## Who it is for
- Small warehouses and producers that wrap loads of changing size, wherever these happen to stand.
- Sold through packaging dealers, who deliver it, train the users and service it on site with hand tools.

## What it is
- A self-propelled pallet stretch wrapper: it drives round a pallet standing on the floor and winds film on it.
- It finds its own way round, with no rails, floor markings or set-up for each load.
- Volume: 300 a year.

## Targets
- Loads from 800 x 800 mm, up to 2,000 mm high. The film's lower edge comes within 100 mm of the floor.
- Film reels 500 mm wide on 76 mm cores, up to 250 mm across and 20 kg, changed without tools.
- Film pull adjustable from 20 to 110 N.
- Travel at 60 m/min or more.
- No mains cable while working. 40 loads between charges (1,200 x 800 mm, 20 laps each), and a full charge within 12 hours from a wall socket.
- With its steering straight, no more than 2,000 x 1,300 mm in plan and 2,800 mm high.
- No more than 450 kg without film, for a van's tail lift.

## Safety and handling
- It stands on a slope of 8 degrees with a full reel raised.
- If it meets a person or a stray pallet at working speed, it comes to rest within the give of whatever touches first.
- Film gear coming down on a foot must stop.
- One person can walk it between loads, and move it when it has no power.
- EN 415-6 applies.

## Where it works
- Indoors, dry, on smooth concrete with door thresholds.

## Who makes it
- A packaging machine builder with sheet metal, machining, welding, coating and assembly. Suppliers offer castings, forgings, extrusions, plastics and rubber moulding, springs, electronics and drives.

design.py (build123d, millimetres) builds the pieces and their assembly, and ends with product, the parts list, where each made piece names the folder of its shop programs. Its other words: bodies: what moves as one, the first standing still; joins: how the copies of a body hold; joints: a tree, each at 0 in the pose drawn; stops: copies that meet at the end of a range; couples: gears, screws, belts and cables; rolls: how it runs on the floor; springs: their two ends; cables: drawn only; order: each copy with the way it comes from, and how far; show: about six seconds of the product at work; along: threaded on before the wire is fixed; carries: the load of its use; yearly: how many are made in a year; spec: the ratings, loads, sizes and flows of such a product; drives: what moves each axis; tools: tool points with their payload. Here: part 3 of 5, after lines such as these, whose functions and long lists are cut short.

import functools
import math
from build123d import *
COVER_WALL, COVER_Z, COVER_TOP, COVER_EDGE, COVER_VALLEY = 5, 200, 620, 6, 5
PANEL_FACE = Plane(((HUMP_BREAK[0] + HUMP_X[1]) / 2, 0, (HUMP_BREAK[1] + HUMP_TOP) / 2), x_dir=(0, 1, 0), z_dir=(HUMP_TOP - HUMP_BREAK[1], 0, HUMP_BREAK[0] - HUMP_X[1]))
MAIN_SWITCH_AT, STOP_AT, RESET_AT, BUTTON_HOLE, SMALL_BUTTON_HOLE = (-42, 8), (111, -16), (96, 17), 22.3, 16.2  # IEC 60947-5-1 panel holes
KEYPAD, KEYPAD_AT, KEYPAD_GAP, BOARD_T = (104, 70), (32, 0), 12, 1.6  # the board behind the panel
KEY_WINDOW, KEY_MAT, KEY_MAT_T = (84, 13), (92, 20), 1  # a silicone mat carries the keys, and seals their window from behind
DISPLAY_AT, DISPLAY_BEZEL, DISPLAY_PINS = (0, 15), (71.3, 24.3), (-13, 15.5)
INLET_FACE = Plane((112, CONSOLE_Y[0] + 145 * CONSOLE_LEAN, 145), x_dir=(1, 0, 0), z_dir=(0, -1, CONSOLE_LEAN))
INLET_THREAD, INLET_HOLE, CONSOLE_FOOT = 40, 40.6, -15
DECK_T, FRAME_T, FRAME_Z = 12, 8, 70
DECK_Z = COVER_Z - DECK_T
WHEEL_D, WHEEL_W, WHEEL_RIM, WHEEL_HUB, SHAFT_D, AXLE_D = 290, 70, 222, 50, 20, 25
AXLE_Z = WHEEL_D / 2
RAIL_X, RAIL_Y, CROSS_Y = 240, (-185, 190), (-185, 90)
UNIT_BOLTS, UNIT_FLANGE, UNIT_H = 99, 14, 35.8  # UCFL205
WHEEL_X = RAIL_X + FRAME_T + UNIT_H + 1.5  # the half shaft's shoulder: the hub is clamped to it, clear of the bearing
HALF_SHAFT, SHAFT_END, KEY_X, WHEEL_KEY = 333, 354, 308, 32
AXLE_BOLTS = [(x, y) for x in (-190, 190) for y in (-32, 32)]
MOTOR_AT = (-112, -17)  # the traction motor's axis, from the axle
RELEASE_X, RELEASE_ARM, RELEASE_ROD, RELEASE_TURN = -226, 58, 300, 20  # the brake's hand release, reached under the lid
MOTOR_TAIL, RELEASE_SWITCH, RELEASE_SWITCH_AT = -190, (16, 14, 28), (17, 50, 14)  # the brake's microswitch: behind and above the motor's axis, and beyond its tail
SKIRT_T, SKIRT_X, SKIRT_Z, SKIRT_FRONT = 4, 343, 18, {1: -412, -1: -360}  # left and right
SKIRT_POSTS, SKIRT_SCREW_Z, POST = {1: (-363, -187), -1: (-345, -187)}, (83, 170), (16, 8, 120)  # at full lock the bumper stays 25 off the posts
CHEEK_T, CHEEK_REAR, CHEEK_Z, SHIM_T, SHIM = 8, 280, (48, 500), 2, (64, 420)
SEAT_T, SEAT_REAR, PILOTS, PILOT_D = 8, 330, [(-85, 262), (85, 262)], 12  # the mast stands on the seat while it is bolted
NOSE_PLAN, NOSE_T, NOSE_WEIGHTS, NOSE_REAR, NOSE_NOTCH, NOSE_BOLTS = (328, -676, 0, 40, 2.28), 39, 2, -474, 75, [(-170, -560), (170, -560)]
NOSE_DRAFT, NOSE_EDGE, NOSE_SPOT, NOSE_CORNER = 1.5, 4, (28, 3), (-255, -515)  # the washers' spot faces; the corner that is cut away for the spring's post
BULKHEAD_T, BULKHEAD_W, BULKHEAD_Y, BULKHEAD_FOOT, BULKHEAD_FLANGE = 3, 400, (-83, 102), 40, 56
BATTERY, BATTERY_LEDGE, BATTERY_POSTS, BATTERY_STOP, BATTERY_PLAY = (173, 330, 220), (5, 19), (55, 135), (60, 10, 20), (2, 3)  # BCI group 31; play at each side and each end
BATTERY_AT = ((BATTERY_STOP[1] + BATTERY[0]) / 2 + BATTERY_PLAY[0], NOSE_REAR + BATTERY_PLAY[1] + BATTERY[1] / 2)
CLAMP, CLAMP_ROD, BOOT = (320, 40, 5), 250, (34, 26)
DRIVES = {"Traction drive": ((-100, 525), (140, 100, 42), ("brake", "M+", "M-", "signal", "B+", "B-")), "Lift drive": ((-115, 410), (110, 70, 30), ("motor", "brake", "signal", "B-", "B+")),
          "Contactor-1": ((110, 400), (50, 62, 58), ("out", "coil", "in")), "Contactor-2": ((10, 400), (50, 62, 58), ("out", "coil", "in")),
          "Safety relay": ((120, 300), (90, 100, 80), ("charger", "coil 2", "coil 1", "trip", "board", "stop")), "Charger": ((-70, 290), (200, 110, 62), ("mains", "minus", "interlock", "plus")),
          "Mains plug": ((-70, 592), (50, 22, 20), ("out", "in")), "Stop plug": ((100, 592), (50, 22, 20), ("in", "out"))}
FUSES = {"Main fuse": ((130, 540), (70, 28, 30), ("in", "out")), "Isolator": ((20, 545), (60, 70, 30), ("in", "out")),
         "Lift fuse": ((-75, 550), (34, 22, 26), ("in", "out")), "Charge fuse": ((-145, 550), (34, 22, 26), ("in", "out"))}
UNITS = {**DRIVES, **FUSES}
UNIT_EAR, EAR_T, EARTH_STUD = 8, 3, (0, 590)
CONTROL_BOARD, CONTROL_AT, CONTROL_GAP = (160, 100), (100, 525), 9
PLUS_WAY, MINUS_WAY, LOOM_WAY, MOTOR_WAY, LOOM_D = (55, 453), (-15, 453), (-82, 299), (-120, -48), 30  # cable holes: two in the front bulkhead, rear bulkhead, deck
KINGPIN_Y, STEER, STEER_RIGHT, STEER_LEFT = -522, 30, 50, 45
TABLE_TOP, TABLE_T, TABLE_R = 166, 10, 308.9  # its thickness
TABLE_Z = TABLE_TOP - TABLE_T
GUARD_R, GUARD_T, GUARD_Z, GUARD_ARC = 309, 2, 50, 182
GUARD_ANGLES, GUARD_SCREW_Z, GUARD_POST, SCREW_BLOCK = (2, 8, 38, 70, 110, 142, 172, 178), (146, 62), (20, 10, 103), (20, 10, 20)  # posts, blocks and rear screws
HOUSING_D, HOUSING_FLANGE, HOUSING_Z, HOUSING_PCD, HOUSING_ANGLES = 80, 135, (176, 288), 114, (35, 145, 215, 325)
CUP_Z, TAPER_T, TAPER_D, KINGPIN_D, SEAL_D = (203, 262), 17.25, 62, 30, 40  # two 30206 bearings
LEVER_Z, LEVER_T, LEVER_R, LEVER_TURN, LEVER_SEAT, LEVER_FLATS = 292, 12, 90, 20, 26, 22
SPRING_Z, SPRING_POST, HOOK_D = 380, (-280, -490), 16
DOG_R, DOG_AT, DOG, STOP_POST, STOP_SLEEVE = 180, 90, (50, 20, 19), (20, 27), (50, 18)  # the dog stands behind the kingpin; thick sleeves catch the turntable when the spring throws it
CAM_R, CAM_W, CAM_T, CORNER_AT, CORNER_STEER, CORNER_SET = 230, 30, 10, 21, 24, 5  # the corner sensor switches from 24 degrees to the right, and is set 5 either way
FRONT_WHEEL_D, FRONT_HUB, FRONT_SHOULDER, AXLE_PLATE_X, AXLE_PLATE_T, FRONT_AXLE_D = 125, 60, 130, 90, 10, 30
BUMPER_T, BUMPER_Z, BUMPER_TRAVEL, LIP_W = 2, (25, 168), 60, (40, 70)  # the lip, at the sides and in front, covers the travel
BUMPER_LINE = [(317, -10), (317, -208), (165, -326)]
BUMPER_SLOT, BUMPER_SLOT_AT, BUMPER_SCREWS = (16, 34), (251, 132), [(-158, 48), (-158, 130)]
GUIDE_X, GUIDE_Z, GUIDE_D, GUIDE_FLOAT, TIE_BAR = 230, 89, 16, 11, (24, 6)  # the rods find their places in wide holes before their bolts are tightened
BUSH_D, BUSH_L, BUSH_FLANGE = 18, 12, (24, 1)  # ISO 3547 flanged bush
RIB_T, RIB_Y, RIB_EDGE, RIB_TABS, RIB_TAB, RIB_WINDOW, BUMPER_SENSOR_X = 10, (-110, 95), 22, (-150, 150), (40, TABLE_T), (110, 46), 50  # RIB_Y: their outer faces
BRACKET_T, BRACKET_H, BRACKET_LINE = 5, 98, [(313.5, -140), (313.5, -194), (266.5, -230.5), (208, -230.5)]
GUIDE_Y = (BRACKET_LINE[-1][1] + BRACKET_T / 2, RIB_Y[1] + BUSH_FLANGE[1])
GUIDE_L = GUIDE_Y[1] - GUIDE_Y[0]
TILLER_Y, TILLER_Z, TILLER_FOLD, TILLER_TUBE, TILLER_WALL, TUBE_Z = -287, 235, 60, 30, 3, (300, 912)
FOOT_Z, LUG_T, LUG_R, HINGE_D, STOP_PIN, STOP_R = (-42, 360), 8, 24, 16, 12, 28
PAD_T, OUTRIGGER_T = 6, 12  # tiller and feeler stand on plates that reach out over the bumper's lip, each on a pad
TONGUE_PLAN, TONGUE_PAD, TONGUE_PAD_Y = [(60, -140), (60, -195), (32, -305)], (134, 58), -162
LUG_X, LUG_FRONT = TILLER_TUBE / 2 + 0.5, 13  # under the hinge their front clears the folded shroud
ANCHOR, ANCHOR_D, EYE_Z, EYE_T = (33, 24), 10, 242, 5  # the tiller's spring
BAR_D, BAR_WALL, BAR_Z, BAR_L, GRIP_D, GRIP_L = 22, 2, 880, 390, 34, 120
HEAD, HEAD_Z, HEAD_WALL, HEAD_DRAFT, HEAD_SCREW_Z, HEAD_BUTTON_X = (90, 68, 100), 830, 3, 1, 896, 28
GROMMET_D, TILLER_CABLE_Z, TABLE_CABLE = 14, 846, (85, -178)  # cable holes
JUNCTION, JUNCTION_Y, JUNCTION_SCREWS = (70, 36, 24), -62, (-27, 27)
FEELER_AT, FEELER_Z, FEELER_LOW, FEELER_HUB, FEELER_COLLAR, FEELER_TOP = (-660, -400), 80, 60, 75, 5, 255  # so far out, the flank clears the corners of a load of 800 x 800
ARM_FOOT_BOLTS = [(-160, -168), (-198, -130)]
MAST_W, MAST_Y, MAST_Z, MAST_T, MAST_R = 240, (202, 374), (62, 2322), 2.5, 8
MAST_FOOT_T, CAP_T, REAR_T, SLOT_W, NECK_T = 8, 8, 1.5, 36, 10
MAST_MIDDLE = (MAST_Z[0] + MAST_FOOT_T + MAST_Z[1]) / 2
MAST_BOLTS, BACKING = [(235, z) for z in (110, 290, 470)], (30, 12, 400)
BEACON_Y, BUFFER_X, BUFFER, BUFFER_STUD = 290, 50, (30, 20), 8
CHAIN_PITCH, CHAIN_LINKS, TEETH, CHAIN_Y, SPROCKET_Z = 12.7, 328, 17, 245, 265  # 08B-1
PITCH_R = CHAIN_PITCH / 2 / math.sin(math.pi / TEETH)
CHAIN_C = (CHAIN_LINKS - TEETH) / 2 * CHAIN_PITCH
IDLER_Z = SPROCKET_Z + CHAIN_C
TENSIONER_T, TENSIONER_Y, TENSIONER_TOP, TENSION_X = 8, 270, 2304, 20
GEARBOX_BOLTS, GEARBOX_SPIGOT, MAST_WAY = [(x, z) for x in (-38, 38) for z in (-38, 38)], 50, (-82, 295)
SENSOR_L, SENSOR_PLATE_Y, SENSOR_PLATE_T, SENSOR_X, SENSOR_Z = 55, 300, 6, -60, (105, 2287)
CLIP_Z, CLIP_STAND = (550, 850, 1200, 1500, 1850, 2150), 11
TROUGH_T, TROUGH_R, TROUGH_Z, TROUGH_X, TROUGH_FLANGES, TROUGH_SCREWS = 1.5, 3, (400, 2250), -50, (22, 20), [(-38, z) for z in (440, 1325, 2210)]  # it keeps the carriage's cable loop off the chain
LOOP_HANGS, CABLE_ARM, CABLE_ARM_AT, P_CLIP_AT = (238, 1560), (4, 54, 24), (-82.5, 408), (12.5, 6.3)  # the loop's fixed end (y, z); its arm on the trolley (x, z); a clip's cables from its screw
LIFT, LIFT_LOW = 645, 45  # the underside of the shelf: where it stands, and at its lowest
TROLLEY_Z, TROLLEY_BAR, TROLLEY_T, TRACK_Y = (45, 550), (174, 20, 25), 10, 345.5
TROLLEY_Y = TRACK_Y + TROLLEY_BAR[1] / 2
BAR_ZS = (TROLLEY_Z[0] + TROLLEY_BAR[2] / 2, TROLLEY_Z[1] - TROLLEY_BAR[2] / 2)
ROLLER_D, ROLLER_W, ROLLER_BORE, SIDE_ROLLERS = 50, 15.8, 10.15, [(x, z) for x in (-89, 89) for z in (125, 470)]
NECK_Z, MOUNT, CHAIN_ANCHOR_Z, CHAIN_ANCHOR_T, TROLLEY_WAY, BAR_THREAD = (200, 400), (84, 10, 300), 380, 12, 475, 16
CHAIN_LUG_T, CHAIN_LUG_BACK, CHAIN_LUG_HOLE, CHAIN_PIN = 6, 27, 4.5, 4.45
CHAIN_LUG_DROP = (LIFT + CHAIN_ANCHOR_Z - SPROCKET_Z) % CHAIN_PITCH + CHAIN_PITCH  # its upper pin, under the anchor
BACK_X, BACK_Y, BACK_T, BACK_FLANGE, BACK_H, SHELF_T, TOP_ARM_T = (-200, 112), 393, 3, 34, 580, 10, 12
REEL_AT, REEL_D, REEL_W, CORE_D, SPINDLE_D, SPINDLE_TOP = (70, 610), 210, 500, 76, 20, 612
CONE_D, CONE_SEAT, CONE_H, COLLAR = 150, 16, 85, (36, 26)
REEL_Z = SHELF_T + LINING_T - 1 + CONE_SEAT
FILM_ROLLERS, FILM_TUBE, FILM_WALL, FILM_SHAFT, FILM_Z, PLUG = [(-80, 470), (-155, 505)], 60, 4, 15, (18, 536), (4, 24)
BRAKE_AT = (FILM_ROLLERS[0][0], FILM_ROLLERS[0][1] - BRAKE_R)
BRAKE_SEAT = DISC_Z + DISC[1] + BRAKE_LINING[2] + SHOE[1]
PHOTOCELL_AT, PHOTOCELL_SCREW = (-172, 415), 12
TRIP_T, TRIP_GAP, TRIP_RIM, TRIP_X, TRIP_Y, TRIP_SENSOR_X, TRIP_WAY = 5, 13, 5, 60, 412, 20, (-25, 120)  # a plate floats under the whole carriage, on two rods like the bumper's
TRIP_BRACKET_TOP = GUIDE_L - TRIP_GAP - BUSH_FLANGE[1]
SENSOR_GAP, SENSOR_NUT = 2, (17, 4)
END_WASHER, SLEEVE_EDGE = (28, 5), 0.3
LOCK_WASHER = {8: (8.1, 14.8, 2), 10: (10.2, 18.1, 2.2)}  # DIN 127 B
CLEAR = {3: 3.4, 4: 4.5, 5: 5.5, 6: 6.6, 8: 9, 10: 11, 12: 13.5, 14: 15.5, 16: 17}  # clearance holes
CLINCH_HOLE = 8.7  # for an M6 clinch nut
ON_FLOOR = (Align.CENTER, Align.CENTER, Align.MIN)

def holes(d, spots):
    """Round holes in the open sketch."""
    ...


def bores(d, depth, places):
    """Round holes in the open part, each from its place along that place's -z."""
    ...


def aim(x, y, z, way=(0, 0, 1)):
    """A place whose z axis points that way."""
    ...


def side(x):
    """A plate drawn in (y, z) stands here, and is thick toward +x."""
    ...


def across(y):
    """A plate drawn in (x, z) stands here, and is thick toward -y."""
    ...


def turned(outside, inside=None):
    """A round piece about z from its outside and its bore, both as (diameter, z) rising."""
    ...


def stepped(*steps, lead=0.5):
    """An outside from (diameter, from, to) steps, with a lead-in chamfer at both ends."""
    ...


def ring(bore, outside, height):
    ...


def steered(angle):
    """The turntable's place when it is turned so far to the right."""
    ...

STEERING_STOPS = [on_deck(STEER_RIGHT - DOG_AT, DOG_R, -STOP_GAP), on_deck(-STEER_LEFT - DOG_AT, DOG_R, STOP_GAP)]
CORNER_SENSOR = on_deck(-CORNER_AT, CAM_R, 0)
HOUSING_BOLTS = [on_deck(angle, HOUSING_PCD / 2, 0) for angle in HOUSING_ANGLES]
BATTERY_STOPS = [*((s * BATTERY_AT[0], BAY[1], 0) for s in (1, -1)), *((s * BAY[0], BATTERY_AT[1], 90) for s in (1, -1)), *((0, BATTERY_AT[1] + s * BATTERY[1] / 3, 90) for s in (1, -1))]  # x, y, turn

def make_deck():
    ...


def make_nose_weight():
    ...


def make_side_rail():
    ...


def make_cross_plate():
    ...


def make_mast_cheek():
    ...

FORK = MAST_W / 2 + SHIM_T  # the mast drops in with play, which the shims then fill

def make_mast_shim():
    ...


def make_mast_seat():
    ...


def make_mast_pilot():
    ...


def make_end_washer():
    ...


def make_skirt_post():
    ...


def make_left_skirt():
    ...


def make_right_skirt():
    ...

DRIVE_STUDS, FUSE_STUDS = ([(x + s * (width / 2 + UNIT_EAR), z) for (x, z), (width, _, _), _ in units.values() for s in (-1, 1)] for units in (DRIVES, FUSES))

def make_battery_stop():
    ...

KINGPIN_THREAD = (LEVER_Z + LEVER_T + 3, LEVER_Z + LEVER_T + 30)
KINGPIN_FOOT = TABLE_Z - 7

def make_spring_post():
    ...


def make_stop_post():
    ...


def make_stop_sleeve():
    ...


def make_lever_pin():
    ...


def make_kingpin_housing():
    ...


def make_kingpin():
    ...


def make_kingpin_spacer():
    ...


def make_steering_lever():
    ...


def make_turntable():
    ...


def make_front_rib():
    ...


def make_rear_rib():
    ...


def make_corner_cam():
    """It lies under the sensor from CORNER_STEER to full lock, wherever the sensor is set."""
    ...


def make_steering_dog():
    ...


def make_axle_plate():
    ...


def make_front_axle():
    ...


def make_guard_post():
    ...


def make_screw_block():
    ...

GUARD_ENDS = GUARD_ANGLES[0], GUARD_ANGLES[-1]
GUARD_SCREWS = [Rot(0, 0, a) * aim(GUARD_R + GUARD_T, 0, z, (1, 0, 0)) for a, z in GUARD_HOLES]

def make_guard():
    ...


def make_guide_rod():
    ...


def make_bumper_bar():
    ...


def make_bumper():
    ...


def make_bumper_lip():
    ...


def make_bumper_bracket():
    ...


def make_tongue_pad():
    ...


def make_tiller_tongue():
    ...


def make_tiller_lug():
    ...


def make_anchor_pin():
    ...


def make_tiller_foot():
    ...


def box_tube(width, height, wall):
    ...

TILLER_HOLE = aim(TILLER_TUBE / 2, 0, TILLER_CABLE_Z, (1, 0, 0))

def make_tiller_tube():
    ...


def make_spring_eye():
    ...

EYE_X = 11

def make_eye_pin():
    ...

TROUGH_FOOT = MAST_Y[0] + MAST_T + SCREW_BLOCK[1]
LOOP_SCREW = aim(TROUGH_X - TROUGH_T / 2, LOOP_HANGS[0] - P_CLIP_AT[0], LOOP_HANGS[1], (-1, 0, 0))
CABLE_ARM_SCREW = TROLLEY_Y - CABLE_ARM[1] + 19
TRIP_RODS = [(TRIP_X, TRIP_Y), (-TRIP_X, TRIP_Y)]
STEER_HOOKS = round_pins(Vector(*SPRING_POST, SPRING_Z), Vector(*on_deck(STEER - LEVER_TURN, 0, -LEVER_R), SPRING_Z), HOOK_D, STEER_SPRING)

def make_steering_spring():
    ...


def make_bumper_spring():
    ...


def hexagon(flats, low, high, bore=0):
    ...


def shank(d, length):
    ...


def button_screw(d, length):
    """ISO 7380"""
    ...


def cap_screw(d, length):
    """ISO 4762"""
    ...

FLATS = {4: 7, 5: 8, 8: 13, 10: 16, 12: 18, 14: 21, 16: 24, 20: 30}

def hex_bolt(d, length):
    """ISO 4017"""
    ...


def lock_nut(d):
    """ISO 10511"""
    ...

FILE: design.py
def make_guide_bush():
    """Its flange seats on z = 0."""
    flange, thick = BUSH_FLANGE
    return turned([(BUSH_D - 1, thick - BUSH_L), (BUSH_D, thick - BUSH_L + 0.8), (BUSH_D, 0), (flange, 0), (flange, thick)], [(GUIDE_D, thick - BUSH_L), (GUIDE_D, thick)])


P_CLIP_T = 1.6


def make_p_clip():
    """Its screw stands on the origin, and the cables run along y."""
    x, z = P_CLIP_AT
    with BuildPart() as clip:
        with Locations((x / 2 - 3, 0)):
            Box(x + 6, 12, P_CLIP_T, align=ON_FLOOR)
        add(aim(x, -6, z, (0, 1, 0)) * ring(8, 2 * z - 0.2, 12))
        bores(5.3, P_CLIP_T, [Pos(0, 0, P_CLIP_T)])
    return clip.part


def make_ball_knob():
    """DIN 319 C, 25, M8"""
    with BuildPart() as knob:
        with Locations((0, 0, 10)):
            Sphere(12.5)
        split(bisect_by=Plane.XY)
        Cylinder(4, 15.5, align=ON_FLOOR, mode=Mode.SUBTRACT)
    return knob.part


def clinch_nut():
    """M6; its shank lies under z = 0."""
    return turned([(CLINCH_HOLE, -0.9), (CLINCH_HOLE, 0), (11, 0), (11, 4)], [(6, -0.9), (6, 4)])


def clinch_stud(d, length):
    return turned([(d, 0), (d, length - 0.6), (d - 1.2, length)])


def shoulder_screw(d, length, thread, reach, head, high):
    """ISO 7379: the shoulder's end lies on z = 0."""
    with BuildPart() as screw:
        add(turned([*shank(thread, reach), (d, 0), (d, length), (head, length), (head, length + high - 0.6), (head - 1.2, length + high)]))
        add(hexagon(d / 2, length + 0.4 * high, length + high), mode=Mode.SUBTRACT)
    return screw.part


def dowel(d, length):
    return turned(stepped((d, 0, length), lead=0.1 * d))


def parallel_key(length):
    """DIN 6885 A, 6 x 6; it lies along z, and is high along x."""
    with BuildPart() as key:
        with BuildSketch(Plane.YZ):
            SlotOverall(length, 6, rotation=90)
        extrude(amount=6)
    return key.part


KEY_FLOOR, KEY_TOP = SHAFT_D / 2 - 3.5, SHAFT_D / 2 + 2.8


def make_buffer():
    with BuildPart() as buffer:
        add(turned([*shank(8, BUFFER_STUD), (BUFFER[0], 0), (BUFFER[0], BUFFER[1] - 2), (BUFFER[0] - 4, BUFFER[1])]))
    return buffer.part


def make_sensor():
    """M12 x 1 barrel; it looks along -z from z = 0, and its lead leaves at the other end."""
    return turned(stepped((12, 0, SENSOR_L)))


# ---- transaxle: 26:1 spur gears and a differential, with motor and brake
def make_gearcase():
    with BuildPart() as case:
        with BuildSketch(Plane.YZ):
            Circle(62)
            with Locations(MOTOR_AT):
                Circle(52)
            Polygon((0, -62), (0, 42), (MOTOR_AT[0], 34), (MOTOR_AT[0], MOTOR_AT[1] - 52), align=None)
        extrude(amount=45, both=True)
        Cylinder(22, 2 * (RAIL_X - 8), rotation=(0, 90, 0))
        with Locations(*[(x, 0, 8) for x, _ in AXLE_BOLTS[::2]]):
            Box(36, 90, DECK_Z - AXLE_Z - 8, align=ON_FLOOR)
        bores(10, 26, [Pos(x, y, DECK_Z - AXLE_Z) for x, y in AXLE_BOLTS])
        for s in (-1, 1):
            add(aim(0, 0, 0, (s, 0, 0)) * turned([(50.4, 13.9), (50.4, 28.1), (AXLE_D + 0.1, 28.1), (AXLE_D + 0.1, RAIL_X)]), mode=Mode.SUBTRACT)
    return case.part


def make_traction_motor():
    return turned([(100, 0), (100, 12), (96, 12), (96, 125), (100, 125), (100, 145)])


def make_traction_brake():
    """It carries a microswitch, which the release lever holds closed until it is pulled"""
    (width, height, length), (behind, above, beyond) = RELEASE_SWITCH, RELEASE_SWITCH_AT
    with BuildPart() as brake:
        add(turned([(84, 0), (84, 12), (88, 12), (88, 29.9), (70, 29.9), (70, 42.1), (78, 42.1), (78, 45)]))
        with Locations((behind, -above, beyond)):
            Box(width, height, length, align=ON_FLOOR)
            Box(width, 2 * height, length / 2, align=(Align.CENTER, Align.MIN, Align.MIN))  # its foot
        with Locations(aim(behind - width / 2, -above, MOTOR_TAIL - RELEASE_X, (-1, 0, 0))):
            Cylinder(2, 2, align=ON_FLOOR)  # its plunger
    return brake.part


def make_release_lever():
    """A cam ring on the brake's end, with a tapped arm; it turns about x, and stays in either end position."""
    with BuildPart() as lever:
        add(aim(-6, 0, 0, (1, 0, 0)) * ring(70.1, 80, 12))
        with Locations((0, 0, 38)):
            Box(12, 14, RELEASE_ARM - 38, align=ON_FLOOR)
        bores(8, 14, [Pos(0, 0, RELEASE_ARM)])
    return lever.part


def make_half_shaft():
    with BuildPart() as shaft:
        add(turned(stepped((50, 14, 28), (AXLE_D, 28, WHEEL_X), (SHAFT_D, WHEEL_X, HALF_SHAFT), (12, HALF_SHAFT, SHAFT_END))))
        add(Pos(KEY_FLOOR, 0, KEY_X) * parallel_key(WHEEL_KEY), mode=Mode.SUBTRACT)
    return shaft.part


def make_unit_housing():
    """UCFL205"""
    ears = [(-UNIT_BOLTS / 2, 0), (UNIT_BOLTS / 2, 0)]
    with BuildPart() as housing:
        with BuildSketch():
            Circle(34)
            with Locations(*ears):
                Circle(15.5)
            Polygon((-55, -14.3), (-12.5, -31.4), (12.5, -31.4), (55, -14.3), (55, 14.3), (12.5, 31.4), (-12.5, 31.4), (-55, 14.3), align=None)
            holes(16, ears)
        extrude(amount=UNIT_FLANGE)
        with Locations((0, 0, UNIT_FLANGE)):
            Cone(32, 31, 13, align=ON_FLOOR)
        add(turned([(52, 0), (52, 7.5), (33.8, 7.5), (33.8, 24.5), (52, 24.5), (52, 28)]), mode=Mode.SUBTRACT)
    return housing.part


def make_unit_ring():
    return turned(stepped((33.7, 1.7, UNIT_H)), [(AXLE_D, 1.7), (AXLE_D, UNIT_H)])


def make_wheel_centre():
    rim = WHEEL_RIM / 2
    with BuildPart() as wheel:
        add(Pos(0, 0, 1) * ring(WHEEL_RIM - 14, WHEEL_RIM, WHEEL_W - 2))
        add(turned([(40, 0), (58, 8), (58, WHEEL_HUB - 3), (52, WHEEL_HUB)]))
        with BuildSketch(Plane.XZ, mode=Mode.PRIVATE) as section:  # five dished spokes, wider toward the rim
            Polygon((24, 18), (rim - 4, 44), (rim - 4, WHEEL_W - 4), (24, WHEEL_HUB - 4), align=None)
        spoke = Solid.revolve(section.sketch.face(), 34, Axis.Z)
        with PolarLocations(0, 5):
            add(spoke)
        bores(SHAFT_D + 0.02, WHEEL_HUB, [Pos(0, 0, WHEEL_HUB)])
        Box(KEY_TOP, 6, WHEEL_HUB, align=(Align.MIN, Align.CENTER, Align.MIN), mode=Mode.SUBTRACT)
    return wheel.part


def solid_tyre(bore, outside, low, width, edge):
    with BuildPart() as tyre:
        add(Pos(0, 0, low) * ring(bore, outside, width))
        fillet(tyre.edges().filter_by(GeomType.CIRCLE).group_by(SortBy.RADIUS)[-1], edge)
    return tyre.part


def hub_bearings(length):
    """The inner rings of a wheel's two 6204, and the spacer tube between them."""
    return turned([(25, 0), (25, 1), (29, 1), (29, 14), (25, 14), (25, length - 14), (29, length - 14), (29, length - 1), (25, length - 1), (25, length)], [(20, 0), (20, length)])


def hub_bore(length):
    return [(29.1, 1), (29.1, 14.1), (25.4, 14.1), (25.4, length - 14.1), (29.1, length - 14.1), (29.1, length - 1)]


FRONT_RIM = 105


def make_front_wheel():
    with BuildPart() as wheel:
        add(turned([(57, 1), (57, 27), (93, 27), (93, 5), (FRONT_RIM, 5), (FRONT_RIM, 55), (93, 55), (93, 33), (57, 33), (57, FRONT_HUB - 1)], hub_bore(FRONT_HUB)))
        with Locations((0, 0, FRONT_HUB / 2)):
            with PolarLocations(37.5, 6):
                Box(20, 5, 34)
    return wheel.part


def make_feeler_rim():
    return turned([(52, 1), (52, 35.5), (95, 35.5), (95, 7.5), (122, 7.5), (122, 10), (100, 10), (100, 65), (122, 65), (122, 67.5), (95, 67.5), (95, 39.5), (52, 39.5), (52, FEELER_HUB - 1)], hub_bore(FEELER_HUB))


def make_feeler_tyre():
    with BuildPart() as tyre:
        with BuildSketch(Plane.XZ):
            with Locations((92, FEELER_HUB / 2)):
                RectangleRounded(76, 85, 33)
            with Locations((58, FEELER_HUB / 2)):
                Rectangle(16, 55)
            with Locations((92, FEELER_HUB / 2)):
                RectangleRounded(62, 73, 28, mode=Mode.SUBTRACT)
            with Locations((55, FEELER_HUB / 2 - 55), (55, FEELER_HUB / 2 + 55)):
                Rectangle(13, 55, mode=Mode.SUBTRACT)
            with Locations(*[(130 - 0.2 * k * k, FEELER_HUB / 2 + 6 * k) for k in (-3, -1, 1, 3)]):
                Rectangle(6, 2.5, mode=Mode.SUBTRACT)
        revolve(axis=Axis.Z)
    return tyre.part


def make_bearing_cup():
    """30206; its back lies on z = 0."""
    return turned([(TAPER_D - 2, 0), (TAPER_D, 1), (TAPER_D, 14)], [(49.5, 0), (56.4, 14)])


def make_bearing_cone():
    return turned([(39, 1.25), (50.1, 1.25), (56.38, 14), (46, 14), (46, TAPER_T)], [(KINGPIN_D, 1.25), (KINGPIN_D, TAPER_T - 1), (KINGPIN_D + 2, TAPER_T)])


def ball_bearing(bore, outside, width):
    """The outer and the inner ring; the balls are drawn as a ridge on the inner one."""
    gap, a, b = bore + (outside - bore) / 3, width / 3, 2 * width / 3
    track = lambda d: [(d, 0), (d, a), (d + 3, a + 1), (d + 3, b - 1), (d, b), (d, width)]
    return turned([(outside, 0), (outside, width)], track(gap + 0.04)), turned(track(gap), [(bore, 0), (bore, width)])


def make_shaft_seal():
    return turned([(60.5, 0), (TAPER_D, 0.7), (TAPER_D, 6.3), (60.5, 7), (56, 7), (56, 2), (44.5, 2), (44.5, 6.6)], [(43, 0), (SEAL_D, 5), (43, 6.6)])


# ---- lift drive
def make_lift_gearbox():
    """Worm gear 96:1; its flange seats on z = 0, and the shaft leaves along +z."""
    with BuildPart() as gearbox:
        with BuildSketch():
            RectangleRounded(100, 100, 10)
        extrude(amount=-16)
        with BuildSketch(Plane.XY.offset(-16)):
            with Locations((0, -10)):
                RectangleRounded(90, 116, 18)
        extrude(amount=-68)
        Cylinder(GEARBOX_SPIGOT / 2, MAST_T, align=ON_FLOOR)
        bores(8, 16, [Pos(x, y, 0) for x, y in GEARBOX_BOLTS])
        add(turned([(60.4, -60.1), (60.4, -39.9), (SHAFT_D + 0.1, -39.9), (SHAFT_D + 0.1, MAST_T)]), mode=Mode.SUBTRACT)
    return gearbox.part


def make_lift_motor():
    return turned([(52, 0), (52, 8), (70, 8), (70, 140), (60, 150)])


def make_lift_brake():
    return turned([(56, 150), (56, 178), (54, 179)])


LIFT_KEY, LIFT_KEY_AT, SPROCKET_T, SPROCKET_L = 25, 33, 7.2, 28


def make_lift_shaft():
    with BuildPart() as shaft:
        add(turned(stepped((60, -60, -40), (SHAFT_D, -40, 50))))
        add(Pos(KEY_FLOOR, 0, LIFT_KEY_AT) * parallel_key(LIFT_KEY), mode=Mode.SUBTRACT)
    return shaft.part


def sprocket_plate(bore):
    """The teeth for 08B-1 chain; a gap points along +x."""
    with BuildPart() as plate:
        with BuildSketch():
            Circle(PITCH_R + 2.4)
            with PolarLocations(PITCH_R, TEETH):
                Circle(4.35, mode=Mode.SUBTRACT)
                Polygon((-2.2, -3.7), (4, -6.2), (4, 6.2), (-2.2, 3.7), align=None, mode=Mode.SUBTRACT)
            Circle(bore / 2, mode=Mode.SUBTRACT)
        extrude(amount=SPROCKET_T / 2, both=True)
    return plate.part


def make_sprocket():
    with BuildPart() as sprocket:
        add(sprocket_plate(SHAFT_D))
        add(Pos(0, 0, SPROCKET_T / 2 - SPROCKET_L) * ring(SHAFT_D, 48, SPROCKET_L - SPROCKET_T))
        Box(KEY_TOP, 6, 2 * SPROCKET_L, align=(Align.MIN, Align.CENTER, Align.CENTER), mode=Mode.SUBTRACT)
        bores(6, 24, [aim(0, 24, -14, (0, 1, 0))])
    return sprocket.part


def make_idler_sprocket():
    with BuildPart() as idler:
        add(sprocket_plate(40))
        add(turned([(46, -6), (46, 6)], [(22.1, -6), (22.1, -4.1), (26.1, -4.1), (26.1, 4.1), (22.1, 4.1), (22.1, 6)]))
    return idler.part


def make_idler_ring():
    reach = TENSIONER_Y - CHAIN_Y
    return turned([(22, -10), (22, -4), (26, -4), (26, 4), (22, 4), (22, reach)], [(12.1, -10), (12.1, reach)])


def make_chain():
    """The 08B-1 chain as two side bands and its rollers, with two bare pins in the lug; the sprockets lie at the origin and at y = CHAIN_C."""
    lug = LIFT + CHAIN_ANCHOR_Z - SPROCKET_Z - CHAIN_LUG_DROP - CHAIN_PITCH / 2
    with BuildPart() as chain:
        with BuildSketch(Plane.XY.offset(3.9), Plane.XY.offset(-8.5)):
            with Locations((0, CHAIN_C / 2)):
                SlotCenterToCenter(CHAIN_C, 2 * PITCH_R + 11.8, rotation=90)
                SlotCenterToCenter(CHAIN_C, 2 * PITCH_R - 11.8, rotation=90, mode=Mode.SUBTRACT)
        extrude(amount=4.6)
    return chain.part.fuse(*(Solid.make_cylinder((CHAIN_PIN if x > 0 and abs(y - lug) < CHAIN_PITCH else 8.51) / 2, 7.8, Plane((x, y, -3.9))) for x, y in chain_pins()))


def chain_pins():
    run, wrap = (CHAIN_LINKS - TEETH) / 2, TEETH / 2
    pins = []
    for s in range(CHAIN_LINKS):
        top, s = divmod(s, run + wrap)
        pin = Vector(PITCH_R, 0).rotate(Axis.Z, -s * 360 / TEETH) if s <= wrap else Vector(-PITCH_R, (s - wrap) * CHAIN_PITCH)
        pins.append(tuple(Vector(0, CHAIN_C) - pin if top else pin)[:2])
    return pins


def make_brush_strip():
    with BuildPart() as strip:
        with BuildSketch():
            Polygon((NECK_T / 2 + 0.5, 0.6), (SLOT_W / 2, 0.6), (SLOT_W / 2, 0), (SLOT_W / 2 + 14, 0), (SLOT_W / 2 + 14, 1.2), (SLOT_W / 2 + 5, 1.2), (SLOT_W / 2 + 5, 3.4), (NECK_T / 2 + 0.5, 3), align=None)
        extrude(amount=(MAST_Z[1] - MAST_Z[0] - MAST_FOOT_T) / 2, both=True)
    return strip.part


# ---- carriage
def make_reel():
    return ring(CORE_D, REEL_D, REEL_W)


def make_thumb_screw():
    return turned([*shank(6, 10), (12, 0), (12, 10), (24, 10), (24, 14.5), (23, 15)])


def make_star_knob():
    with BuildPart() as knob:
        Cylinder(10, 22, align=ON_FLOOR)
        with BuildSketch(Plane.XY.offset(21)) as star:
            Circle(31.5)
            with PolarLocations(36.5, 7):
                Circle(10, mode=Mode.SUBTRACT)
            fillet(star.vertices(), 3)
        extrude(amount=21)
        bores(12, 22, [Pos(0, 0, 22)])
    return knob.part


def make_photocell():
    with BuildPart() as cell:
        Box(40, 18, 26, align=ON_FLOOR)
        with Locations(aim(-20, 0, 14, (-1, 0, 0))):
            Cylinder(7, 4, align=ON_FLOOR)
        bores(CLEAR[4], 26, [Pos(s * PHOTOCELL_SCREW, 0, 26) for s in (-1, 1)])
    return cell.part


# ---- electrics
def make_battery_case():
    (width, length, height), (ledge, high) = BATTERY, BATTERY_LEDGE
    with BuildPart() as case:
        with BuildSketch():
            RectangleRounded(width, length, 4)
        extrude(amount=high)
        with BuildSketch():
            RectangleRounded(width - 2 * ledge, length - 4, 5)
        extrude(amount=height - 25)
        with BuildSketch(Plane.XY.offset(height - 25)):
            RectangleRounded(width - 4, length, 6)
        extrude(amount=25)
        with Locations(*[(BATTERY_POSTS[0], s * BATTERY_POSTS[1], height) for s in (-1, 1)]):
            add(make_battery_post(), mode=Mode.SUBTRACT)
    return case.part


def make_battery_post():
    return turned([(26, -12), (26, -7), (18, -7), (18, 0), (30, 0), (30, 5), (19.5, 5), (17.5, 20)])


def make_post_boot():
    """It is pushed over the post and its clamp; the lead leaves at the top."""
    outside, height = BOOT
    return turned([(outside, 0), (outside, height - 6), (12, height)], [(29.6, 0), (29.6, height - 7), (21, height - 4), (7, height - 4), (7, height)])


def electrical_unit(name):
    """A case with two fixing ears and a row of terminals along its lower edge; it stands on z = 0."""
    _, (width, height, depth), terminals = UNITS[name]
    with BuildPart() as unit:
        with BuildSketch():
            RectangleRounded(width + 4 * UNIT_EAR, min(height, 40), 4)
            holes(CLEAR[5], [(s * (width / 2 + UNIT_EAR), 0) for s in (-1, 1)])
        extrude(amount=EAR_T)
        Box(width, height, depth, align=ON_FLOOR)
        with Locations((0, height / 2, depth)):
            Box(width, height / 2, depth * 0.7, mode=Mode.SUBTRACT)
        with Locations((0, height * 3 / 8, depth * 0.65)):
            with GridLocations(width / (len(terminals) + 0.5), 0, len(terminals), 1):
                Cylinder(min(height / 10, width / 12, 5), 6, align=ON_FLOOR)
        if width > 100:  # cooling fins
            with Locations((0, -height / 8, depth)):
                with GridLocations(12, 0, int(width / 12) - 1, 1):
                    Box(6, height * 0.75, 12, mode=Mode.SUBTRACT)
    return unit.part


def make_isolator():
    with BuildPart() as switch:
        add(electrical_unit("Isolator"))
        with Locations((0, -8, FUSES["Isolator"][1][2])):
            Cylinder(18, 6, align=ON_FLOOR)
            Box(44, 10, 18, align=ON_FLOOR)
    return switch.part


BEACON_STUD = 18


def make_beacon_base():
    return turned([*shank(16, BEACON_STUD), (28, 0), (28, 5), (18, 8), (18, 34), (54, 36), (54, 82), (58, 84), (58, 100)], [(9, -BEACON_STUD), (9, 60), (0, 60), (0, 100)])


def make_beacon_lens():
    return turned([(54, 100), (54, 140)], [(48, 100), (48, 140)])


def make_beacon_cap():
    return turned([(60, 140), (60, 152), (52, 157)])


def panel_part(front, thread, reach, body, deep):
    """A switch or socket: what stands on the panel at z = 0, its threaded neck, and its body behind."""
    return turned([(body, -deep), (body, -reach), (thread, -reach), (thread, 0), *front])


def make_stop_button():
    return panel_part([(29.5, 0), (29.5, 11), (18, 11), (18, 20), (30, 20), (30, 33), (24, 38), (14, 39)], 22, 13, 21, 47)


def make_main_switch():
    with BuildPart() as switch:
        add(panel_part([(30, 0), (30, 9), (23, 12)], 22, 13, 21, 45))
        with Locations((0, 0, 12)):
            Box(7, 26, 13, align=ON_FLOOR)
    return switch.part


def make_mains_inlet():
    with BuildPart() as inlet:
        add(panel_part([(60, 0), (60, 4), (56, 7)], INLET_THREAD, 14, 37, 32))
        bores(33, 22, [Pos(0, 0, 7)])
        with Locations((-7, -2, -15), (7, -2, -15), (0, 4, -15)):
            Box(2, 4, 16, align=ON_FLOOR)
    return inlet.part


def make_drive_button():
    return panel_part([(18, 0), (18, 2), (12, 2), (12, 5)], 16, 14, 13, 28)


def make_belly_button():
    """It stands above the drive buttons, and meets the operator's body first."""
    return panel_part([(18, 0), (18, 2), (11, 2), (11, 9), (32, 9), (32, 13), (24, 17), (10, 18)], 16, 14, 13, 28)


def make_key():
    with BuildPart() as key:
        Box(6, 6, 3.5, align=ON_FLOOR)
        Cylinder(1.75, KEYPAD_GAP - KEY_MAT_T, align=ON_FLOOR)
    return key.part


def make_display():
    with BuildPart() as display:
        with Locations(DISPLAY_PINS):
            Box(41, 2.5, 5, align=ON_FLOOR)  # its pin header
        with Locations((0, 0, 5)):
            Box(80, 36, BOARD_T, align=ON_FLOOR)
            Box(*DISPLAY_BEZEL, 9.2, align=ON_FLOOR)
    return display.part


def make_grip():
    return turned([(GRIP_D + 6, 0), (GRIP_D + 6, 4), (GRIP_D - 2, 7), (GRIP_D, 50), (GRIP_D - 1, GRIP_L - 5), (GRIP_D - 10, GRIP_L)], [(BAR_D - 0.6, 0), (BAR_D - 0.6, GRIP_L - 4), (0, GRIP_L - 4), (0, GRIP_L)])


def tube_plug(width, height, wall, cable_hole=0):
    with BuildPart() as plug:
        with BuildSketch():
            RectangleRounded(width, height, wall + 1)
            if cable_hole:
                holes(cable_hole, [(0, 0)])
        extrude(amount=4)
        extrude(box_tube(width - 2 * wall + 0.08, height - 2 * wall + 0.08, 2), -12)
        if cable_hole:
            add(Pos(0, 0, -16) * ring(cable_hole, cable_hole + 3, 16))
    return plug.part


def make_cable_bush():
    return turned([(9.4, -8), (10.08, -7), (10.08, 0), (14, 0), (14, 2)], [(7.6, -8), (7.6, 1), (9, 2)])


def make_junction_box():
    with BuildPart() as box:
        Box(*JUNCTION, align=ON_FLOOR)
        fillet(box.edges().filter_by(Axis.Z), 4)
        bores(CLEAR[4], JUNCTION[2], [Pos(x, 0, JUNCTION[2]) for x in JUNCTION_SCREWS])
    return box.part


def grommet(hole, wall):
    bore = {14: 10, 30: 24}[hole]
    return turned([(hole, -2), (hole + 1.4, 0), (hole, 0), (hole, wall), (hole + 5, wall), (hole + 5, wall + 2)], [(bore, -2), (bore, wall + 2)])


def make_cable_clip():
    """Its foot sticks on z = 0, and the cables run along y."""
    with BuildPart() as clip:
        Box(20, 20, 2, align=ON_FLOOR)
        Box(6, 8, CLIP_STAND - 6, align=ON_FLOOR)
        add(aim(0, -4, CLIP_STAND, (0, 1, 0)) * ring(11, 15, 8))
    return clip.part


# ================================================================ places
UP, DOWN, LEFT, RIGHT, REAR, FRONT = (0, 0, 1), (0, 0, -1), (1, 0, 0), (-1, 0, 0), (0, 1, 0), (0, -1, 0)
SIDES = (1, -1)  # left, right
FLIP = Rot(180, 0, 0)
TABLE = steered(STEER)

TILLER = TABLE * Pos(0, TILLER_Y, TILLER_Z)
HANDLE = TILLER * Pos(0, TILLER_TUBE)  # the tube is welded behind the foot
LEVER = TABLE * Rot(0, 0, LEVER_TURN)  # turned, so that the spring still pulls at full lock
FEELER = TABLE * Pos(*FEELER_AT, FEELER_Z - FEELER_HUB / 2)
JUNCTION_BOX = TABLE * Pos(0, JUNCTION_Y, TABLE_Z - JUNCTION[2])
CARRIAGE = Pos(0, 0, LIFT)
CONSOLE = Pos(0, 0, COVER_TOP)
PANEL = CONSOLE * PANEL_FACE.location
KEYPAD_FACE = PANEL * Pos(*KEYPAD_AT, -KEYPAD_GAP)
INLET = CONSOLE * INLET_FACE.location
KINGPIN = Pos(0, KINGPIN_Y)
AXLES = [aim(0, 0, AXLE_Z, (s, 0, 0)) for s in SIDES]
FRONT_HUBS = [TABLE * aim(s * FRONT_SHOULDER, 0, FRONT_WHEEL_D / 2, (s, 0, 0)) for s in SIDES]
HUB_ENDS = [*(hub * Pos(0, 0, FRONT_HUB) for hub in FRONT_HUBS), FEELER * FLIP]
TAPERS = [KINGPIN * Pos(0, 0, CUP_Z[0]) * FLIP, KINGPIN * Pos(0, 0, CUP_Z[1])]
GUIDES = [TABLE * aim(s * GUIDE_X, GUIDE_Y[0], GUIDE_Z, REAR) for s in SIDES]
RELEASE = Pos(RELEASE_X, MOTOR_AT[0], AXLE_Z + MOTOR_AT[1])
RELEASE_TOP = RELEASE_ARM - 12 + RELEASE_ROD
RELEASE_KNOB = RELEASE_TOP - 12
NOSE_SEATS = [Pos(x, y, COVER_Z + NOSE_WEIGHTS * NOSE_T - NOSE_SPOT[1]) for x, y in NOSE_BOLTS]
SKIRT_SEATS = [aim(s * (SKIRT_X + SKIRT_T), y, z, (s, 0, 0)) for s in SIDES for y in SKIRT_POSTS[s] for z in SKIRT_SCREW_Z]
LIFT_MOTOR = (MAST_Y[0] - 52, SPROCKET_Z + 30)
GEARBOX = aim(0, MAST_Y[0], SPROCKET_Z, REAR)
SPROCKET = aim(0, CHAIN_Y, SPROCKET_Z, REAR)
IDLER = aim(0, CHAIN_Y, IDLER_Z, REAR)
END_FOR_END = Pos(0, 0, MAST_MIDDLE) * Rot(0, 180, 0) * Pos(0, 0, -MAST_MIDDLE)
CAP_TOP = MAST_Z[1] + CAP_T
GUIDE_ROLLERS = [CARRIAGE * place for place in [*(aim(s * TROLLEY_BAR[0] / 2, TRACK_Y, z, (s, 0, 0)) for s in SIDES for z in BAR_ZS), *(aim(x, TROLLEY_Y, z, FRONT) for x, z in SIDE_ROLLERS)]]
REEL = CARRIAGE * Pos(*REEL_AT)
CONES = [REEL * Pos(0, 0, REEL_Z - CONE_SEAT), REEL * Pos(0, 0, REEL_Z + REEL_W + CONE_SEAT) * FLIP]
COLLAR_PLACE = REEL * Pos(0, 0, REEL_Z + REEL_W + CONE_SEAT) * Rot(0, 0, 225)
ROLLERS = [CARRIAGE * Pos(x, y) for x, y in FILM_ROLLERS]
PLUGS = [roller * end for roller in ROLLERS for end in (Pos(0, 0, FILM_Z[0]), Pos(0, 0, FILM_Z[1]) * FLIP)]
BRAKE = CARRIAGE * Pos(*BRAKE_AT, BRAKE_SEAT)
TRIP_GUIDES = [CARRIAGE * Pos(x, y, -TRIP_GAP) for x, y in TRIP_RODS]
BUSHES = [*(TABLE * aim(s * GUIDE_X, y, GUIDE_Z, out) for y, out in zip(RIB_Y, (FRONT, REAR)) for s in SIDES), *(CARRIAGE * Pos(x, y, z) for z in (SHELF_T, TRIP_BRACKET_TOP) for x, y in TRIP_RODS)]
ROD_ENDS = [*(guide * Pos(0, 0, -BRACKET_T) * FLIP for guide in GUIDES), *(guide * Pos(0, 0, GUIDE_L + TIE_BAR[1]) for guide in GUIDES + TRIP_GUIDES)]
P_CLIPS = [LOOP_SCREW, CARRIAGE * aim(CABLE_ARM_AT[0] + CABLE_ARM[0], CABLE_ARM_SCREW, CABLE_ARM_AT[1], LEFT) * Rot(0, 0, 180)]
WALL_Y = BULKHEAD_Y[0] + BULKHEAD_T / 2  # the face that carries the electrics
CONTROL = aim(CONTROL_AT[0], WALL_Y, CONTROL_AT[1], REAR)
EARTH = aim(EARTH_STUD[0], WALL_Y, EARTH_STUD[1], REAR)
STUDS = [*(aim(x, WALL_Y, z, REAR) for x, z in DRIVE_STUDS), *(aim(x, WALL_Y - BULKHEAD_T, z, FRONT) for x, z in FUSE_STUDS)]
CLAMP_SEAT = Pos(0, BATTERY_AT[1], COVER_Z + BATTERY[2] + CLAMP[2])
BATTERIES = [Pos(s * BATTERY_AT[0], BATTERY_AT[1], COVER_Z) * Rot(0, 0, 90 - 90 * s) for s in SIDES]
POSTS = [battery * Pos(BATTERY_POSTS[0], s * BATTERY_POSTS[1], BATTERY[2]) for battery in BATTERIES for s in SIDES]
MAST_FACE, CORNER_FACE = TRACK_Y - TROLLEY_BAR[1] / 2 - SENSOR_GAP, TABLE_TOP + CAM_T + SENSOR_GAP
# each sensor, and how far behind its face its lock nut seats
SENSORS = [(Pos(*CORNER_SENSOR, CORNER_FACE), COVER_Z - CORNER_FACE),
           *((TABLE * aim(s * BUMPER_SENSOR_X, RIB_Y[1], GUIDE_Z, FRONT), RIB_T) for s in SIDES),
           *((aim(SENSOR_X, MAST_FACE, z, FRONT), MAST_FACE - SENSOR_PLATE_Y + SENSOR_PLATE_T) for z in SENSOR_Z),
           *((CARRIAGE * Pos(s * TRIP_SENSOR_X, TRIP_Y, TRIP_BRACKET_TOP) * FLIP, RIB_T) for s in SIDES)]
MAST_SEATS = [aim(s * (FORK + CHEEK_T), y, z, (s, 0, 0)) for s in SIDES for y, z in MAST_BOLTS]
ARM_SEATS = [TABLE * Pos(x, y, TABLE_Z) * FLIP for x, y in ARM_FOOT_BOLTS]
BUTTONS = [HANDLE * Pos(s * HEAD_BUTTON_X, 0, HEAD_Z + HEAD[2]) for s in SIDES]
BELLY = HANDLE * Pos(0, 0, HEAD_Z + HEAD[2])
SWITCHES = [PANEL * Pos(*spot) for spot in (STOP_AT, MAIN_SWITCH_AT)]
RESET = PANEL * Pos(*RESET_AT)


def unit_place(name):
    x, z = UNITS[name][0]
    return aim(x, WALL_Y, z, REAR) if name in DRIVES else aim(x, WALL_Y - BULKHEAD_T, z, FRONT) * Rot(0, 0, 180)


def under_guard(angle, size):
    """A post or block that hangs under the turntable's edge, with its corners on the guard."""
    return TABLE * Rot(0, 0, angle) * Pos(math.sqrt(GUARD_R ** 2 - size[0] ** 2 / 4) - size[1] / 2, 0, TABLE_Z - size[2]) * Rot(0, 0, 90)


def copies(piece, places):
    return [place * piece for place in places]


if __name__ == "__main__":
    assembly = Compound(children=[
        # chassis
        Pos(0, 0, DECK_Z) * make_deck(),  # Deck-1
        *copies(make_side_rail(), [side(RAIL_X), side(-RAIL_X - FRAME_T)]),  # Side rail
        *copies(make_cross_plate(), [Pos(0, 0, FRAME_Z) * across(y + FRAME_T) for y in CROSS_Y]),  # Cross plate
        *copies(make_mast_cheek(), [side(FORK), side(-FORK - CHEEK_T)]),  # Mast cheek
        Pos(0, 0, MAST_Z[0] - SEAT_T) * make_mast_seat(),  # Mast seat-1
        *copies(make_mast_pilot(), [Pos(x, y, MAST_Z[0]) for x, y in PILOTS]),  # Mast pilot
        *copies(make_mast_shim(), [side(FORK - SHIM_T), side(-FORK)]),  # Mast shim
        *copies(make_nose_weight(), [Pos(0, 0, COVER_Z + k * NOSE_T) for k in range(NOSE_WEIGHTS)]),  # Nose weight
        *copies(ring(13, 24, 2.5), NOSE_SEATS),  # Nose washer
        *copies(hex_bolt(12, 90), [seat * Pos(0, 0, 2.5) for seat in NOSE_SEATS]),  # Nose bolt
        *copies(make_skirt_post(), [Pos(s * (SKIRT_X - POST[1] / 2), y, DECK_Z - POST[2]) * Rot(0, 0, 90) for s in SIDES for y in SKIRT_POSTS[s]]),  # Skirt post
        *copies(make_battery_stop(), [Pos(x, y, COVER_Z) * Rot(0, 0, turn) for x, y, turn in BATTERY_STOPS]),  # Battery stop
        Pos(*SPRING_POST) * make_spring_post(),  # Spring post-1
        *copies(make_stop_post(), [Pos(x, y, DECK_Z - STOP_SLEEVE[1]) for x, y in STEERING_STOPS]),  # Stop post
        *copies(make_stop_sleeve(), [Pos(x, y, DECK_Z - STOP_SLEEVE[1]) for x, y in STEERING_STOPS]),  # Stop sleeve
        Pos(*MOTOR_WAY, DECK_Z) * grommet(LOOM_D, DECK_T),  # Deck grommet-1
        side(SKIRT_X) * make_left_skirt(),  # Left skirt-1
        side(-SKIRT_X - SKIRT_T) * make_right_skirt(),  # Right skirt-1
        *copies(ring(6.4, 12, 1.6), SKIRT_SEATS),  # Skirt washer
        *copies(button_screw(6, 12), [seat * Pos(0, 0, 1.6) for seat in SKIRT_SEATS]),  # Skirt screw
        # traction
        Pos(0, 0, AXLE_Z) * make_gearcase(),  # Transaxle gearcase-1
        aim(-45, MOTOR_AT[0], AXLE_Z + MOTOR_AT[1], RIGHT) * make_traction_motor(),  # Traction motor-1
        aim(MOTOR_TAIL, MOTOR_AT[0], AXLE_Z + MOTOR_AT[1], RIGHT) * make_traction_brake(),  # Traction brake-1
        RELEASE * make_release_lever(),  # Release lever-1
        RELEASE * Pos(0, 0, RELEASE_TOP) * turned(shank(8, RELEASE_ROD)),  # Release rod-1
        RELEASE * Pos(0, 0, RELEASE_KNOB) * FLIP * hexagon(FLATS[8], 0, 6.8, 8),  # Release nut-1
        RELEASE * Pos(0, 0, RELEASE_KNOB) * make_ball_knob(),  # Release knob-1
        *copies(make_half_shaft(), AXLES),  # Half shaft
        *copies(hex_bolt(10, 30), [Pos(x, y, COVER_Z) for x, y in AXLE_BOLTS]),  # Transaxle bolt
        *copies(make_unit_housing(), [axle * Pos(0, 0, RAIL_X + FRAME_T) for axle in AXLES]),  # Wheel bearing housing
        *copies(make_unit_ring(), [axle * Pos(0, 0, RAIL_X + FRAME_T) for axle in AXLES]),  # Wheel bearing ring
        *copies(hex_bolt(14, 40), [axle * Pos(s * UNIT_BOLTS / 2, 0, RAIL_X + FRAME_T + UNIT_FLANGE) for axle in AXLES for s in SIDES]),  # Wheel bearing bolt
        *copies(lock_nut(14), [axle * Pos(s * UNIT_BOLTS / 2, 0, RAIL_X) * FLIP for axle in AXLES for s in SIDES]),  # Wheel bearing nut
        *copies(parallel_key(WHEEL_KEY), [axle * Pos(KEY_FLOOR, 0, KEY_X) for axle in AXLES]),  # Wheel key
        *copies(make_wheel_centre(), [axle * Pos(0, 0, WHEEL_X) for axle in AXLES]),  # Wheel centre
        *copies(solid_tyre(WHEEL_RIM, WHEEL_D, 0, WHEEL_W, 14), [axle * Pos(0, 0, WHEEL_X) for axle in AXLES]),  # Rear tyre
        *copies(ring(13, 37, 3), [axle * Pos(0, 0, WHEEL_X + WHEEL_HUB) for axle in AXLES]),  # Wheel washer
        *copies(lock_nut(12), [axle * Pos(0, 0, WHEEL_X + WHEEL_HUB + 3) for axle in AXLES]),  # Wheel nut
        # steering
        KINGPIN * make_kingpin_housing(),  # Kingpin housing-1
        *copies(hex_bolt(10, 25), [Pos(x, y, COVER_Z) for x, y in HOUSING_BOLTS]),  # Housing bolt
        *copies(make_bearing_cup(), TAPERS),  # Bearing cup
        *copies(make_bearing_cone(), TAPERS),  # Bearing cone
        *copies(make_shaft_seal(), [KINGPIN * Pos(0, 0, HOUSING_Z[0] + 1), KINGPIN * Pos(0, 0, HOUSING_Z[1] - 1) * FLIP]),  # Kingpin seal
        LEVER * make_kingpin(),  # Kingpin-1
        *copies(make_cable_bush(), [KINGPIN * Pos(0, 0, KINGPIN_FOOT) * FLIP, KINGPIN * Pos(0, 0, KINGPIN_THREAD[1])]),  # Kingpin grommet
        TABLE * Pos(0, 0, CUP_Z[1] + TAPER_T) * make_kingpin_spacer(),  # Kingpin spacer-1
        LEVER * Pos(0, 0, LEVER_Z) * make_steering_lever(),  # Steering lever-1
        LEVER * Pos(0, -LEVER_R) * make_lever_pin(),  # Lever pin-1
        TABLE * Pos(0, 0, LEVER_Z + LEVER_T) * ring(21, 37, 3),  # Kingpin washer-1
        TABLE * Pos(0, 0, KINGPIN_THREAD[0]) * lock_nut(20),  # Kingpin nut-1
        Plane(STEER_HOOKS[0], x_dir=(STEER_HOOKS[1] - STEER_HOOKS[0]).cross(Vector(DOWN)), z_dir=STEER_HOOKS[1] - STEER_HOOKS[0]).location * make_steering_spring(),  # Steering spring-1
        TABLE * Pos(0, 0, TABLE_Z) * make_turntable(),  # Turntable-1
        TABLE * Rot(0, 0, DOG_AT) * Pos(DOG_R, 0, TABLE_TOP) * make_steering_dog(),  # Steering dog-1
        TABLE * Pos(0, 0, TABLE_TOP) * make_corner_cam(),  # Corner cam-1
        TABLE * across(RIB_Y[0] + RIB_T) * make_front_rib(),  # Front rib-1
        TABLE * across(RIB_Y[1]) * make_rear_rib(),  # Rear rib-1
        TABLE * Pos(*TABLE_CABLE, TABLE_Z) * grommet(GROMMET_D, TABLE_T),  # Turntable grommet-1
        JUNCTION_BOX * make_junction_box(),  # Junction box-1
        *copies(cap_screw(4, 30), [JUNCTION_BOX * Pos(x, 0) * FLIP for x in JUNCTION_SCREWS]),  # Junction screw
        *copies(make_axle_plate(), [TABLE * side(AXLE_PLATE_X), TABLE * side(-AXLE_PLATE_X - AXLE_PLATE_T)]),  # Axle plate
        TABLE * aim(0, 0, FRONT_WHEEL_D / 2, LEFT) * make_front_axle(),  # Front axle-1
        *copies(make_front_wheel(), FRONT_HUBS),  # Front wheel
        *copies(solid_tyre(FRONT_RIM, FRONT_WHEEL_D, 5, 50, 3), FRONT_HUBS),  # Front tread
        *copies(hub_bearings(FRONT_HUB), FRONT_HUBS),  # Front wheel bearings
        *copies(make_end_washer(), HUB_ENDS),  # End washer
        *copies(ring(*LOCK_WASHER[8]), [end * Pos(0, 0, END_WASHER[1]) for end in HUB_ENDS]),  # End lock washer
        *copies(hex_bolt(8, 20), [end * Pos(0, 0, END_WASHER[1] + LOCK_WASHER[8][2]) for end in HUB_ENDS]),  # End bolt
        *copies(make_guard_post(), [under_guard(a, GUARD_POST) for a in GUARD_ENDS]),  # Guard post
        *copies(make_screw_block(), [*(under_guard(a, SCREW_BLOCK) for a in GUARD_ANGLES[1:-1]), *(Pos(x, TROUGH_FOOT - SCREW_BLOCK[1] / 2, z - SCREW_BLOCK[2] / 2) for x, z in TROUGH_SCREWS)]),  # Screw block
        TABLE * make_guard(),  # Guard-1
        *copies(button_screw(5, 10), [TABLE * place for place in GUARD_SCREWS]),  # Guard screw
        # bumper
        TABLE * make_bumper(),  # Bumper-1
        TABLE * Pos(0, 0, BUMPER_Z[1]) * make_bumper_lip(),  # Bumper lip-1
        *copies(make_bumper_bracket(), [TABLE * Pos(0, 0, GUIDE_Z) * Rot(0, turn, 0) for turn in (0, 180)]),  # Bumper bracket
        *copies(button_screw(5, 8), [TABLE * aim(s * (BUMPER_LINE[0][0] + BUMPER_T / 2), y, z, (s, 0, 0)) for s in SIDES for y, z in BUMPER_SCREWS]),  # Bumper screw
        *copies(make_guide_rod(), GUIDES + TRIP_GUIDES),  # Guide rod
        *copies(make_guide_bush(), BUSHES),  # Guide bush
        *copies(ring(8.4, 24, 2), ROD_ENDS),  # Guide washer
        *copies(hex_bolt(8, 20), [end * Pos(0, 0, 2) for end in ROD_ENDS]),  # Guide bolt
        TABLE * aim(0, GUIDE_Y[1], GUIDE_Z, REAR) * make_bumper_bar(),  # Bumper bar-1
        *copies(make_bumper_spring(), GUIDES),  # Bumper spring
        # tiller
        TABLE * Pos(0, TONGUE_PAD_Y, TABLE_TOP) * make_tongue_pad(),  # Tongue pad-1
        TABLE * Pos(0, 0, TABLE_TOP + PAD_T) * make_tiller_tongue(),  # Tiller tongue-1
        *copies(make_tiller_lug(), [TILLER * side(LUG_X), TILLER * side(-LUG_X - LUG_T)]),  # Tiller lug
        TILLER * aim(0, *ANCHOR, LEFT) * make_anchor_pin(),  # Anchor pin-1
        TILLER * make_tiller_foot(),  # Tiller foot-1
        HANDLE * make_tiller_tube(),  # Tiller tube-1
        HANDLE * TILLER_HOLE * Pos(0, 0, -TILLER_WALL) * grommet(GROMMET_D, TILLER_WALL),  # Tube grommet-1
        HANDLE * Pos(0, 0, TUBE_Z[0]) * FLIP * tube_plug(TILLER_TUBE, TILLER_TUBE, TILLER_WALL, 8),  # Tiller grommet-1
        TILLER * aim(-25, 0, 0, LEFT) * dowel(HINGE_D, 50),  # Hinge pin-1
        TILLER * aim(-25, 0, -STOP_R, LEFT) * dowel(STOP_PIN, 50),  # Stop pin-1
        *copies(make_spring_eye(), [TILLER * Pos(0, 0, EYE_Z) * side(x) for x in (EYE_X - EYE_T, -EYE_X)]),  # Spring eye
        TILLER * aim(0, ANCHOR[0], EYE_Z, LEFT) * make_eye_pin(),  # Eye pin-1
